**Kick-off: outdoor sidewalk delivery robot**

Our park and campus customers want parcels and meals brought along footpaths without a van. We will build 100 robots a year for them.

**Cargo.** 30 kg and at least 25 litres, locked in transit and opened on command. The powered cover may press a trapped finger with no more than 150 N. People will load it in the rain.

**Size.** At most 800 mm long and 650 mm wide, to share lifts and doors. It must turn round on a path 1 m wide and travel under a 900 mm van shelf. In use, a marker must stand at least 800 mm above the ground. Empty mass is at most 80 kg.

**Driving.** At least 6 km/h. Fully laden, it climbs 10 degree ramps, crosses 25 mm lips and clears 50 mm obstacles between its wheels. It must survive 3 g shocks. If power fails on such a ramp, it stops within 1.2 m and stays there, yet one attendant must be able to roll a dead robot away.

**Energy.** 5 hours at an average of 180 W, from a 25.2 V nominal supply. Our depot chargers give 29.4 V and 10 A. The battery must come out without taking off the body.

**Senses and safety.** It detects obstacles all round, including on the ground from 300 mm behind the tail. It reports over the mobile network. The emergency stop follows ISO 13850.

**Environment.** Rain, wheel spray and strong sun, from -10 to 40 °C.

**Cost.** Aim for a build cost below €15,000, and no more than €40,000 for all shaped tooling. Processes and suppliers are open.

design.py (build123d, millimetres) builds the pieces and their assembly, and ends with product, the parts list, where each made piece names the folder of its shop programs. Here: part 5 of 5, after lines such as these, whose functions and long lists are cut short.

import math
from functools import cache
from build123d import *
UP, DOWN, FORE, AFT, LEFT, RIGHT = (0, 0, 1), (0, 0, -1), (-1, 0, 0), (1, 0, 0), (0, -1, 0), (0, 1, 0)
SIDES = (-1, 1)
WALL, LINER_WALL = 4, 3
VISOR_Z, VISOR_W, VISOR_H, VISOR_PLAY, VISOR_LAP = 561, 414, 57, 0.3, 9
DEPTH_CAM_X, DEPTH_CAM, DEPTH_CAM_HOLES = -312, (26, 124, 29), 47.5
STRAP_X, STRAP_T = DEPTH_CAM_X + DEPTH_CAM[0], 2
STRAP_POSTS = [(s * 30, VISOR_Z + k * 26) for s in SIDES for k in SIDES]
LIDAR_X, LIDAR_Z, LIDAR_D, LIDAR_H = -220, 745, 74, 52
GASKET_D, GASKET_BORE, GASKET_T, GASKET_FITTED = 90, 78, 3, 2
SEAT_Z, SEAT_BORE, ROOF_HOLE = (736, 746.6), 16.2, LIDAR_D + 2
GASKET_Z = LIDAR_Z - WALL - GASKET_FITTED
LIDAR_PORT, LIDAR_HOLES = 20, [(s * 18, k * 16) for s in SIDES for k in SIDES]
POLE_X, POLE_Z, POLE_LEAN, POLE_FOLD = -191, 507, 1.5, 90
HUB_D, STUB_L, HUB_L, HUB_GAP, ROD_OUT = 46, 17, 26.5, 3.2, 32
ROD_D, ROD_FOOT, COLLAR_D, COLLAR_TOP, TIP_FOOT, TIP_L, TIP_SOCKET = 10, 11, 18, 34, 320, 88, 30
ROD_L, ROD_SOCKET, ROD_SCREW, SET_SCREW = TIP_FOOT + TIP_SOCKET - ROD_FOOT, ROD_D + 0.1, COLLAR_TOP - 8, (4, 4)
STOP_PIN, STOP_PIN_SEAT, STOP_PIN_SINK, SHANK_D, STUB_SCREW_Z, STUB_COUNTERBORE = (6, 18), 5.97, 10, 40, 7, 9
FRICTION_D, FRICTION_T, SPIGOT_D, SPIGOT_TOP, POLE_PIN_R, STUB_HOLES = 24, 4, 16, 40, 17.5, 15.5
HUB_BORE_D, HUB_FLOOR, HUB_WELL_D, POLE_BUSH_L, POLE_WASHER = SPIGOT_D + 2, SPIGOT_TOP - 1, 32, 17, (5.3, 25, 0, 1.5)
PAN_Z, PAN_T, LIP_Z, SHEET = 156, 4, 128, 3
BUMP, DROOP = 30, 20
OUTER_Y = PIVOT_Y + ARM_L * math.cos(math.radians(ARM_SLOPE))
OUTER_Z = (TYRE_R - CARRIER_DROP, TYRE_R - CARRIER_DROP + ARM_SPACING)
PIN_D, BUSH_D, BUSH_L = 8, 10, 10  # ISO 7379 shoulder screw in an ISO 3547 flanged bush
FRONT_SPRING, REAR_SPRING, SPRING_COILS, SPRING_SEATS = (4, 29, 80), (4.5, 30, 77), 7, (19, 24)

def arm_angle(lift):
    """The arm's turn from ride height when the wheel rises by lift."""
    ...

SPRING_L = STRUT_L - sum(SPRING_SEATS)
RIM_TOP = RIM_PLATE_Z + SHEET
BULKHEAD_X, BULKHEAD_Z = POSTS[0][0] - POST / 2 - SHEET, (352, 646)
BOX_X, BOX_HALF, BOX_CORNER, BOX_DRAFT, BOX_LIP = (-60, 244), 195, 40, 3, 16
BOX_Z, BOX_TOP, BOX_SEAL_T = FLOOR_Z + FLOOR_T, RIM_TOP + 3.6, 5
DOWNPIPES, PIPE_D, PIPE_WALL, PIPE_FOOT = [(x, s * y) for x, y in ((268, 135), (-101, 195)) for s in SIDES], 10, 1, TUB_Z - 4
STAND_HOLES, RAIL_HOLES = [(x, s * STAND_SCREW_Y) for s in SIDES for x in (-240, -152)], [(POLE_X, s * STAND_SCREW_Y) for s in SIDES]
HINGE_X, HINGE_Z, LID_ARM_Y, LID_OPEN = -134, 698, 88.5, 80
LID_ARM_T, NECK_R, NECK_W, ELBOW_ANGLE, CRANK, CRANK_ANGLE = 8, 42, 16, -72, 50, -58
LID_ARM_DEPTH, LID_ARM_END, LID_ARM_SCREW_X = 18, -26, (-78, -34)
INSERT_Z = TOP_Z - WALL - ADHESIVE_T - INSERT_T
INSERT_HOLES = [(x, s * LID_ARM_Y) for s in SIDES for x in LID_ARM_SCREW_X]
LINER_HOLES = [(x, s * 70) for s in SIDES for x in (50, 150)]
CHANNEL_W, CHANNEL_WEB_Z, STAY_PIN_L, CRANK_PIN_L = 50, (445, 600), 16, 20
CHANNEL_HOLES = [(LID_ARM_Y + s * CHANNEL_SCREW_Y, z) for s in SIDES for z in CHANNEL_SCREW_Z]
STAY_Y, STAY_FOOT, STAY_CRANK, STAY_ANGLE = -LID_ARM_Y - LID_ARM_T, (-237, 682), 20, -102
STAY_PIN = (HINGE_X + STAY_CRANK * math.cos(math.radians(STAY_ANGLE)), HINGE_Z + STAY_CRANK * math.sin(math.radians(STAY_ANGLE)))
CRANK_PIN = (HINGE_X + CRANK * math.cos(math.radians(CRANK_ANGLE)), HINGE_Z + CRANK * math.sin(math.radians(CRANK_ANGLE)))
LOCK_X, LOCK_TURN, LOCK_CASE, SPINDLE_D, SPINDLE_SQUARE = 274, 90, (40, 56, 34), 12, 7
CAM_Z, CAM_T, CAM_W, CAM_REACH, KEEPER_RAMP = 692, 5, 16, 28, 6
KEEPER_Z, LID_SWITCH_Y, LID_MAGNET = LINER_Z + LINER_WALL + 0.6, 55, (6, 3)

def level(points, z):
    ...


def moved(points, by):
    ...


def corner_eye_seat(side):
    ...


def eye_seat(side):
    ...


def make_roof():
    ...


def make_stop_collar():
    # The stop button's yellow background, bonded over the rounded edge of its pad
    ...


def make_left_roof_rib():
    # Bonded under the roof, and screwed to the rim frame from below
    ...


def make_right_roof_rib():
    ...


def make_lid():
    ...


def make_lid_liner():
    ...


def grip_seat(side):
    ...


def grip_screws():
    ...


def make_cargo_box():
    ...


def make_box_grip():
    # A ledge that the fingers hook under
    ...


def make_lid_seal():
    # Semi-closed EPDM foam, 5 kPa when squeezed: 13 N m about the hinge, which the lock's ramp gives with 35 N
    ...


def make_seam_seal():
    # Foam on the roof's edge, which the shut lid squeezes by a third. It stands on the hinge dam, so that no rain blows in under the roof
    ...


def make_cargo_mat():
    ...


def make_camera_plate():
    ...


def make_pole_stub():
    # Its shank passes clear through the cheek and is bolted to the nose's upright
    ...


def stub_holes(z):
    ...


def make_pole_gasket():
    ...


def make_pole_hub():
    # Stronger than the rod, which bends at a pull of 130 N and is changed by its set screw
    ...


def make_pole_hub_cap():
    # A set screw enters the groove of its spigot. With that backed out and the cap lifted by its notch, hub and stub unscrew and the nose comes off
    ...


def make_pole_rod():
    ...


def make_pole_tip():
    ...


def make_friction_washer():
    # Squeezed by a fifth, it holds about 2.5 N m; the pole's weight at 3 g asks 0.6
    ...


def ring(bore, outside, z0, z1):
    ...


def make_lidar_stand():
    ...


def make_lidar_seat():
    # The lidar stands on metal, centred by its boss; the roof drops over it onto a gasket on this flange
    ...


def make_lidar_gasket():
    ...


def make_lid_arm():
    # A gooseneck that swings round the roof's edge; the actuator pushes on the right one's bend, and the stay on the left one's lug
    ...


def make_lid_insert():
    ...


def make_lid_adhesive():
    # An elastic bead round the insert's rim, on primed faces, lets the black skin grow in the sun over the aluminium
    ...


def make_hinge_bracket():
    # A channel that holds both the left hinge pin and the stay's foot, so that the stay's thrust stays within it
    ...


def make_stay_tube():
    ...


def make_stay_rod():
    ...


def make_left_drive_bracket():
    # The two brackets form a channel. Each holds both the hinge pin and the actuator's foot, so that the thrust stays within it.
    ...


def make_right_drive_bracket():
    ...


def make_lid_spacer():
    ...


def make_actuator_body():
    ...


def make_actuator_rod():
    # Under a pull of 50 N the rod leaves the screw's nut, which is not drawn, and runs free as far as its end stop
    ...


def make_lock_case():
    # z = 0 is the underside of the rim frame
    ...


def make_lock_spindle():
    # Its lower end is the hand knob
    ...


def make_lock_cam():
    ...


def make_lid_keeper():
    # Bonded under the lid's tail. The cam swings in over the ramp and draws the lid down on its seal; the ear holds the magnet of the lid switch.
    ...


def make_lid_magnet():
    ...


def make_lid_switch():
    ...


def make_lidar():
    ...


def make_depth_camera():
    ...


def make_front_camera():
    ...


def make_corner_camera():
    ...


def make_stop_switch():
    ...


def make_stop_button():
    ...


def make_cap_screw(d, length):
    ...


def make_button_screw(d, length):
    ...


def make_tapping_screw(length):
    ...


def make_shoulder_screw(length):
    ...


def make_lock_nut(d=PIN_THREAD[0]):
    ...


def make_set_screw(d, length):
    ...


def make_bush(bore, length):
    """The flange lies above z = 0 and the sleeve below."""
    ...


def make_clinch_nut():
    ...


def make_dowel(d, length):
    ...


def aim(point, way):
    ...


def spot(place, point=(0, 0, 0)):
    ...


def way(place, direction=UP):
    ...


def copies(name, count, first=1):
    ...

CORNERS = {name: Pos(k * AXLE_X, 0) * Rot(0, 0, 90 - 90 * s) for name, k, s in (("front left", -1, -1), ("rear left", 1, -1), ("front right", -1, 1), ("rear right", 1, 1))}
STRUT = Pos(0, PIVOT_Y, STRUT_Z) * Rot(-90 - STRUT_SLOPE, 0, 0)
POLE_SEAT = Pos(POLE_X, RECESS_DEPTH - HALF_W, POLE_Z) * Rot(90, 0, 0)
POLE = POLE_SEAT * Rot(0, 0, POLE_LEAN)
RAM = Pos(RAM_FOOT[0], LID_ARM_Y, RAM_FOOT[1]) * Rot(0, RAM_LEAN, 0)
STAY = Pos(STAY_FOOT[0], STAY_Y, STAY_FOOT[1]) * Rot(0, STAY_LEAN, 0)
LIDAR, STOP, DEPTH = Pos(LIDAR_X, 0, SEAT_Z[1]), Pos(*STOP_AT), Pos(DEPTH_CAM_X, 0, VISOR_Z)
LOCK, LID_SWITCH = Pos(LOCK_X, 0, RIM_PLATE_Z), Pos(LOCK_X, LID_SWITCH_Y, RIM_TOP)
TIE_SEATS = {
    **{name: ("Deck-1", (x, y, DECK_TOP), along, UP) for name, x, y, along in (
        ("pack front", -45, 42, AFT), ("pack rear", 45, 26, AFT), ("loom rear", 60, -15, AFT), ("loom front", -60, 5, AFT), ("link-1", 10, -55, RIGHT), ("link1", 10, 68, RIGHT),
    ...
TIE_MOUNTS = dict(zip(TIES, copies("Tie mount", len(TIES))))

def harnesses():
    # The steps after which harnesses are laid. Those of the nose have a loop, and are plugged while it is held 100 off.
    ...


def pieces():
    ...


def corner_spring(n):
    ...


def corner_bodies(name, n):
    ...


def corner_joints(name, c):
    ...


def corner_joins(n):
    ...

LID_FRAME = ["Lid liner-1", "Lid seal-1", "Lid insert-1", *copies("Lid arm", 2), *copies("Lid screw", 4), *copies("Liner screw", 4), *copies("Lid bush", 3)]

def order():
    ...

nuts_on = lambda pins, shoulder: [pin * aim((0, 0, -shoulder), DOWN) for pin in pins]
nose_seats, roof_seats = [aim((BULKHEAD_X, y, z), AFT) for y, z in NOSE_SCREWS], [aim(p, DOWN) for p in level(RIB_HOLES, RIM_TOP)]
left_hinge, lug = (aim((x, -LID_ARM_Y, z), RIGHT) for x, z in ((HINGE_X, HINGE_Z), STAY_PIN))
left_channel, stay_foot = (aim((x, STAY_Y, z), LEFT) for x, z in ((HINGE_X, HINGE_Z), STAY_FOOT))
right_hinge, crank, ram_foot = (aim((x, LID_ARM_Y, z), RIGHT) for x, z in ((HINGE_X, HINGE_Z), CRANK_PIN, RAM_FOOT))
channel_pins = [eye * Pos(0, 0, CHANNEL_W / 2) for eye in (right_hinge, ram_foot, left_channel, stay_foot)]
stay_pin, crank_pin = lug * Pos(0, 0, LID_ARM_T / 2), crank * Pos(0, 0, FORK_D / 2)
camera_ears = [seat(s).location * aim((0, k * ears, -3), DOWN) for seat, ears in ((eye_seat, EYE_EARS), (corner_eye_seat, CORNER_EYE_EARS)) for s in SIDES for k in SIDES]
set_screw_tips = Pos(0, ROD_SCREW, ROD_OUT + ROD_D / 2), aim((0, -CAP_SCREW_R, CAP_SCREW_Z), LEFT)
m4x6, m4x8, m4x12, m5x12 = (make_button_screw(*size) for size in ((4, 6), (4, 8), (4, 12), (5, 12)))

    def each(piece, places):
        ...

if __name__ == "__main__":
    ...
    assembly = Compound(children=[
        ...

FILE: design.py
        *each(make_front_camera(), [eye_seat(s).location for s in SIDES]),  # Front camera
        *each(make_corner_camera(), [corner_eye_seat(s).location for s in SIDES]),  # Corner camera
        DEPTH * make_depth_camera(),  # Depth camera-1
        make_camera_plate(),  # Camera plate-1
        *each(m4x6, [aim((STRAP_X + STRAP_T, s * DEPTH_CAM_HOLES, VISOR_Z), AFT) for s in SIDES]),  # Depth camera screw
        *each(make_tapping_screw(9.5), [*camera_ears, *[aim((STRAP_X + STRAP_T, y, z), AFT) for y, z in STRAP_POSTS]]),  # Optics screw
        make_roof(),  # Roof-1
        make_left_roof_rib(),  # Left roof rib-1
        make_right_roof_rib(),  # Right roof rib-1
        *each(m4x12, [seat * Pos(0, 0, SHEET) for seat in roof_seats]),  # Roof screw
        make_seam_seal(),  # Seam seal-1
        make_lidar_stand(),  # Lidar stand-1
        *each(make_button_screw(4, 16), [Pos(*p) for p in level(RAIL_HOLES, RIM_TOP + SHEET)]),  # Stand screw
        Pos(LIDAR_X, 0) * make_lidar_seat(),  # Lidar seat-1
        Pos(LIDAR_X, 0, GASKET_Z) * make_lidar_gasket(),  # Lidar gasket-1
        LIDAR * make_lidar(),  # Lidar-1
        LIDAR * ring(LIDAR_D - 8, LIDAR_D - 1, 5, LIDAR_H - 10),  # Lidar window-1
        *each(make_cap_screw(3, 20), [aim(p, DOWN) for p in level(moved(LIDAR_HOLES, (LIDAR_X, 0)), SEAT_Z[0] - SHEET)]),  # Lidar screw
        STOP * make_stop_switch(),  # Emergency stop switch-1
        STOP * make_stop_button(),  # Emergency stop button-1
        make_stop_collar(),  # Stop collar-1
        make_cargo_mat(),  # Cargo mat-1
        make_cargo_box(),  # Cargo box-1
        *each(make_box_grip(), [grip_seat(s).location for s in SIDES]),  # Box grip
        *each(make_tapping_screw(9.5), grip_screws()),  # Grip screw
        make_lid(),  # Lid-1
        make_lid_liner(),  # Lid liner-1
        *each(m4x8, [aim(p, DOWN) for p in level(LINER_HOLES, INSERT_Z - LINER_WALL)]),  # Liner screw
        make_lid_seal(),  # Lid seal-1
        make_lid_insert(),  # Lid insert-1
        make_lid_adhesive(),  # Lid adhesive-1
        *each(make_lid_arm(), [Pos(HINGE_X, s * LID_ARM_Y, HINGE_Z) for s in SIDES]),  # Lid arm
        *each(make_button_screw(4, 25), [aim(p, DOWN) for p in level(INSERT_HOLES, INSERT_Z - LID_ARM_DEPTH)]),  # Lid screw
        *each(ring(PIN_D + 0.04, BUSH_D + 0.04, -LID_ARM_T / 2, LID_ARM_T / 2), [left_hinge, right_hinge, crank]),  # Lid bush
        make_hinge_bracket(),  # Hinge bracket-1
        STAY * make_stay_tube(),  # Stay tube-1
        STAY * make_stay_rod(),  # Stay rod-1
        Pos(0, LID_ARM_Y) * make_left_drive_bracket(),  # Left drive bracket-1
        Pos(0, LID_ARM_Y) * make_right_drive_bracket(),  # Right drive bracket-1
        *each(make_clinch_nut(), [aim((BULKHEAD_X - SHEET, y, z), FORE) for y, z in CHANNEL_HOLES]),  # Clinch nut
        *each(m4x8, [aim((BULKHEAD_X + SHEET, y, z), AFT) for y, z in CHANNEL_HOLES]),  # Channel screw
        *each(make_lid_spacer(), [eye * aim((0, 0, k * (LID_ARM_T / 2 + 0.2)), (0, 0, k)) for eye in (right_hinge, ram_foot, stay_foot) for k in SIDES]),  # Lid spacer
        *each(make_shoulder_screw(CHANNEL_W), channel_pins),  # Channel pin
        stay_pin * make_shoulder_screw(STAY_PIN_L),  # Stay pin-1
        crank_pin * make_shoulder_screw(CRANK_PIN_L),  # Crank pin-1
        *each(make_lock_nut(), nuts_on(channel_pins, CHANNEL_W) + nuts_on([stay_pin], STAY_PIN_L) + nuts_on([crank_pin], CRANK_PIN_L)),  # Lid nut
        RAM * make_actuator_body(),  # Actuator body-1
        RAM * make_actuator_rod(),  # Actuator rod-1
        LOCK * make_lock_case(),  # Lock case-1
        LOCK * make_lock_spindle(),  # Lock spindle-1
        Pos(LOCK_X, 0, CAM_Z) * make_lock_cam(),  # Lock cam-1
        Pos(LOCK_X, 0, CAM_Z + CAM_T) * m5x12,  # Cam screw-1
        make_lid_keeper(),  # Lid keeper-1
        Pos(LOCK_X, LID_SWITCH_Y, KEEPER_Z) * make_lid_magnet(),  # Lid magnet-1
        LID_SWITCH * make_lid_switch(),  # Lid switch-1
        POLE_SEAT * make_pole_stub(),  # Pole stub-1
        POLE_SEAT * Pos(0, 0, GASKET_FITTED - GASKET_T) * make_pole_gasket(),  # Pole gasket-1
        *each(make_cap_screw(5, 50), [POLE_SEAT * Pos(*p) for p in stub_holes(STUB_SCREW_Z)]),  # Stub screw
        POLE_SEAT * Pos(-POLE_PIN_R, 0, STUB_L - STOP_PIN_SINK) * make_dowel(*STOP_PIN),  # Pole stop pin-1
        POLE * Pos(0, 0, STUB_L) * make_friction_washer(),  # Friction washer-1
        POLE * make_pole_hub(),  # Pole hub-1
        POLE * Pos(0, 0, HUB_FLOOR) * make_bush(SPIGOT_D, POLE_BUSH_L),  # Pole bush-1
        POLE * Pos(0, 0, SPIGOT_TOP) * ring(*POLE_WASHER),  # Pole washer-1
        POLE * Pos(0, 0, SPIGOT_TOP + POLE_WASHER[-1]) * m5x12,  # Pole screw-1
        POLE * make_pole_hub_cap(),  # Pole hub cap-1
        POLE * Plane(origin=(0, ROD_FOOT, ROD_OUT), x_dir=UP, z_dir=RIGHT).location * make_pole_rod(),  # Pole rod-1
        *each(make_set_screw(*SET_SCREW), [POLE * tip * Pos(0, 0, SET_SCREW[1]) for tip in set_screw_tips]),  # Pole set screw
        POLE * aim((0, TIP_FOOT, ROD_OUT), RIGHT) * make_pole_tip(),  # Pole tip-1
    ])

    numbered = [(name, c, n) for n, (name, c) in enumerate(CORNERS.items(), 1)]
    bosses = copies("Shell boss", 8)
    handed = lambda piece, count: [f"{hand} {piece}-1" for hand in ("Left", "Right") for _ in range(count)]
    product = {
        "name": "outdoor sidewalk delivery robot",
        "yearly": 100,
        "pieces": pieces(),
        "bodies": {
            "chassis": ["Deck-1"],
            **{body: members for name, _, n in numbered for body, members in corner_bodies(name, n).items()},
            "lid": ["Lid-1", "Lid adhesive-1", "Lid keeper-1", "Lid magnet-1", "Stay pin-1", "Lid nut-5", *LID_FRAME], "lock": ["Lock spindle-1", "Lock cam-1", "Cam screw-1"],
            "actuator": ["Actuator body-1"], "actuator rod": ["Actuator rod-1", "Crank pin-1", "Lid nut-6"], "stay": ["Stay tube-1"], "stay rod": ["Stay rod-1"],
            "pole": ["Pole hub-1", "Pole bush-1", "Pole hub cap-1", "Pole rod-1", *copies("Pole set screw", 2), "Pole tip-1"],
        },
        "joins": [
            # MIG stitch welds
            *[[plate, other, "weld"] for plate in copies("Side plate", 2) for other in ("Deck-1", "Belly pan-1", "Battery stop-1")],
            *[join for _, _, n in numbered for join in corner_joins(n)],
            # Standoffs and clinch nuts are clinched into their sheets, and the inserts are melted into their bosses
            *[[standoff, sheet, "press"] for name, count, sheet in (("Deck standoff", 5, "Deck-1"), ("Standoff", 4, "Bulkhead-1")) for standoff in copies(name, count)],
            *[[nut, sheet, "press"] for nut, sheet in zip(copies("Clinch nut", 12), ["Rim frame-1"] * 8 + ["Left drive bracket-1"] * 2 + ["Right drive bracket-1"] * 2)],
            *[[insert, boss, "press"] for insert, boss in zip(copies("Boss insert", 20), bosses + handed("cheek frame", 2) + handed("tail strip", 2) + handed("roof rib", 2))],
            ["Pole stop pin-1", "Pole stub-1", "press"], ["Pole bush-1", "Pole hub-1", "press"],
            ["Drain grommet-1", "Drive casing-1", "press"], ["Lead grommet-1", "Drive casing-1", "press"], ["Drain pipe-1", "Drain grommet-1", "press"],
            *[[bush, f"Lid arm-{arm}", "press"] for bush, arm in zip(copies("Lid bush", 3), (1, 2, 2))],
            # The cap is pushed in by hand, and peeled out for each charge
            ["Socket cap-1", "Charge socket-1", "press"],
            ["Cargo box-1", "Cargo floor-1", "rests"], ["Cargo mat-1", "Cargo box-1", "rests"],
            # Methacrylate adhesive on lapped faces, whose film is not drawn; foam, antennas and tie mounts stick by their own tape
            *[[boss, shell, "glue"] for boss, shell in zip(bosses, handed("cargo shell", 4))],
            *[[f"{hand} {piece}-1", other, "glue"] for n, hand in enumerate(("Left", "Right"), 1) for piece, other in (
                ("cheek frame", "Nose-1"), ("cheek frame", f"{hand} cheek-1"), ("cheek frame", f"Side seal-{n}"), ("tail strip", f"{hand} cargo shell-1"),
                ("tail strip", f"Hatch seal-{n}"), ("roof rib", "Roof-1"), ("optics carrier", "Nose-1"), ("optics carrier", "Visor-1"),
                ("optics carrier", f"Ring lamp-{n}"), ("lamp housing", f"Head lamp-{n}"))],
            ["Camera pod-1", "Tail panel-1", "glue"],
            # The lamp housings are bedded in sealant as they are screwed on
            *[[housing, "Tub-1", "glue"] for housing in handed("lamp housing", 1)],
            *[[piece, "Rim frame-1", "glue"] for piece in ("Rim seal-1", "Box seal-1", "Hinge dam-1", *copies("Antenna", 2), *copies("Downpipe", len(DOWNPIPES)))],
            *[[f"Battery guide-{n}", other, "glue"] for n in range(1, 5) for other in ("Deck-1", f"Guide cushion-{n}")],
            *[[a, b, "glue"] for a, b in (("Lid keeper-1", "Lid-1"), ("Lid magnet-1", "Lid keeper-1"), ("Lid seal-1", "Lid liner-1"),
                                          ("Rim dam-1", "Rim seal-1"), ("Seam seal-1", "Roof-1"), ("Stop collar-1", "Roof-1"), ("Belt seal-1", "Tub-1"), ("Drip tray-1", "Bulkhead-1"),
                                          ("Battery pad-2", "Rear guard-1"), ("Battery pad-1", "Battery stop-1"), ("Pole tip-1", "Pole rod-1"))],
            *[[mount, TIE_SEATS[name][0], "glue"] for name, mount in TIE_MOUNTS.items()],
            # Elastic polyurethane; the lid's skin lies on shims at its skirt while the bead cures
            *[["Lid adhesive-1", other, "glue"] for other in ("Lid insert-1", "Lid-1")],
        ],
        "joints": [
            *[joint for name, c, _ in numbered for joint in corner_joints(name, c)],
            # The actuator's outer limit switch ends the opening; in shutting, the lid stops on its seal and the nut runs on to the inner switch.
            # The stay carries the lid's weight (4.7 N m) to within its own friction, so a lid that is let go stays where it is, and only the clutch shuts it.
            {"name": "lock", "type": "hinge", "on": "chassis", "moves": "lock", "at": [LOCK_X, 0, CAM_Z], "axis": DOWN, "range": [0, LOCK_TURN]},
            {"name": "lid", "type": "hinge", "on": "chassis", "moves": "lid", "at": [HINGE_X, 0, HINGE_Z], "axis": LEFT, "range": [0, LID_OPEN], "after": {"lock": LOCK_TURN},
             "holds_by": ["Stay rod-1", "Stay tube-1"]},
            {"name": "stay pivot", "type": "hinge", "on": "chassis", "moves": "stay", "at": spot(STAY), "axis": LEFT},
            {"name": "stay stroke", "type": "slide", "on": "stay", "moves": "stay rod", "at": spot(STAY), "axis": way(STAY)},
            {"name": "actuator pivot", "type": "hinge", "on": "chassis", "moves": "actuator", "at": spot(RAM), "axis": LEFT},
            {"name": "actuator stroke", "type": "slide", "on": "actuator", "moves": "actuator rod", "at": spot(RAM), "axis": way(RAM)},
            {"name": "pole", "type": "hinge", "on": "chassis", "moves": "pole", "at": spot(POLE, (0, 0, ROD_OUT)), "axis": RIGHT, "range": [0, POLE_FOLD],
             "holds_by": ["Friction washer-1", "Pole hub-1"]},
        ],
        "loops": [
            *[{"between": [f"{name} {body}", f"{name} upper arm"], "at": spot(c, (0, OUTER_Y, OUTER_Z[1])), "axis": AFT} for name, c, _ in numbered for body in ("carrier", "damper rod")],
            {"between": ["actuator rod", "lid"], "at": [CRANK_PIN[0], LID_ARM_Y, CRANK_PIN[1]], "axis": LEFT},
            {"between": ["stay rod", "lid"], "at": [STAY_PIN[0], STAY_Y, STAY_PIN[1]], "axis": LEFT},
        ],
        "stops": [
            *[{"joint": f"{name} suspension", "at": arm_angle(lift), "between": [f"Damper rod-{n}", f"Damper body-{n}"]} for name, _, n in numbered for lift in (-DROOP, BUMP)],
            *[{"joint": "pole", "at": end, "between": ["Pole hub-1", "Pole stop pin-1"]} for end in (0, POLE_FOLD)],
        ],
        "springs": [{"copy": corner_spring(n), "from": [f"{name} damper", spot(c * STRUT, (0, 0, SPRING_SEATS[0]))],
                     "to": [f"{name} damper rod", spot(c * STRUT, (0, 0, SPRING_SEATS[0] + SPRING_L))]} for name, c, n in numbered],
        "bends": [["Seam seal-1", "Lid-1"], *[[f"Bump buffer-{n}", f"Damper body-{n}"] for _, _, n in numbered]],
        "drives": [
            # The four brakes give 40 N m. Down 10 degrees the loaded robot asks 18, and stops from 2 m/s in 0.95 m
            *[{"joint": f"{name} wheel", "by": [f"Stator-{n}", f"Magnet ring-{n}"], "rated": 8, "peak": 24, "speed": 1080, "brake": True} for name, _, n in numbered],
            # 500 N and 13 mm/s on a lever of 37 to 50; what brakes it is the actuator's self-locking screw
            {"joint": "lid", "by": ["Actuator body-1", "Actuator rod-1"], "rated": 15, "peak": 18, "speed": 15, "brake": True},
            {"joint": "lock", "by": ["Lock case-1", "Lock spindle-1"], "rated": 1.5, "peak": 2, "speed": 120},
        ],
        "rolls": {"along": FORE, "wheels": [[f"{name} wheel", f"Tyre-{n}"] for name, _, n in numbered]},
        "tools": [{"on": "Cargo box-1", "at": [sum(BOX_X) / 2, 0, BOX_Z + LINER_WALL], "payload_kg": 30}],
        "carries": [{"on": ["Cargo box-1"], "newtons": 300}],

        # Rails. PACK: the battery, 21 to 29.4 V, 41 A at most without end, through its 50 A fuse, the dock and 16 mm2 leads.
        # VLEFT, VRIGHT: each through a 20 A fuse (F1, F5), a 30 A relay (K1, K2) and AWG12 to a driver, which takes 18 A and limits itself to 25 A for 10 s.
        # VMAIN: fuse F6, 20 A, and the main switch. From it LOGIC (F4, 5 A: computer, and ROUTER, 12 V 1 A) and AUX (F3, 4 A: tail lamps, lock, control board).
        # Above 30.7 V a chopper on VMAIN leads the braking current, up to 20 A and 630 W, into the brake resistor. 12 V 1 A and 3.3 V 0.5 A: converters on the control board.
        # CHARGE: 29.4 V 10 A, through K3 and F2, 15 A, to PACK. The charger closes K3 through its pilot, so the open socket is dead.
        # Stop button, by "Stop button": one contact cuts VLID, 1.4 A; the other cuts RUN, 1.3 A, which feeds K1, K2 and the drivers' safe-torque-off inputs and brakes.
        # Either contact, a controller reset, the charger's pilot or the brake release key also clears a latch in RUN at once, which only a new command sets.
        # BRAKE_LEFT, BRAKE_RIGHT, 0.6 A each: from RUN through the power board's Q4, which the controller closes, by LIFT, only while both drivers report that they hold the wheels.
        # Or through F7, 3 A, and the key switch, by "Brake release", from PACK or a spare battery in the charge socket. The robot then rolls by hand.
        # The pack reports its charge and temperature on CAN, by "Battery bus", and the controller reads its voltage on AUX.
        # Each wheel's motor, Hall sensors, encoder and brake: one channel of that side's driver, by its wheel harness.
        # Lid actuator and potentiometer: bridge U4, by "Lid actuator". Lock and lid switch: by "Lock". Head lamps, ring lamps, fan: Q1 to Q3, by the harnesses of those names.
        # Cameras, lidar and speaker: supplied and read by the computer, each by its own cable.
        "harnesses": harnesses(),
        "order": order(),
        "show": [
            {"move": {"roll": 600}, "seconds": 1.6},
            {"move": {"front left suspension": 18, "rear right suspension": 18}, "seconds": 0.4},
            {"move": {"front left suspension": 0, "rear right suspension": 0, "front right suspension": 18, "rear left suspension": 18}, "seconds": 0.4},
            {"move": {"front right suspension": 0, "rear left suspension": 0}, "seconds": 0.4},
            {"move": {"lock": LOCK_TURN}, "seconds": 0.3},
            {"move": {"lid": LID_OPEN}, "seconds": 1.4},
            {"light": True, "seconds": 0.4},
            {"move": {"lid": 0}, "seconds": 1.2},
            {"move": {"lock": 0}, "seconds": 0.3},
            {"move": {"roll": 0, "pole": POLE_FOLD}, "seconds": 1.4},
        ],
        "spec": {"grams": 70000, "size": [711, 576, 915], "volts": 25.2, "watts": 180, "run_hours": 5, "use": "vehicle, outdoor"},
    }
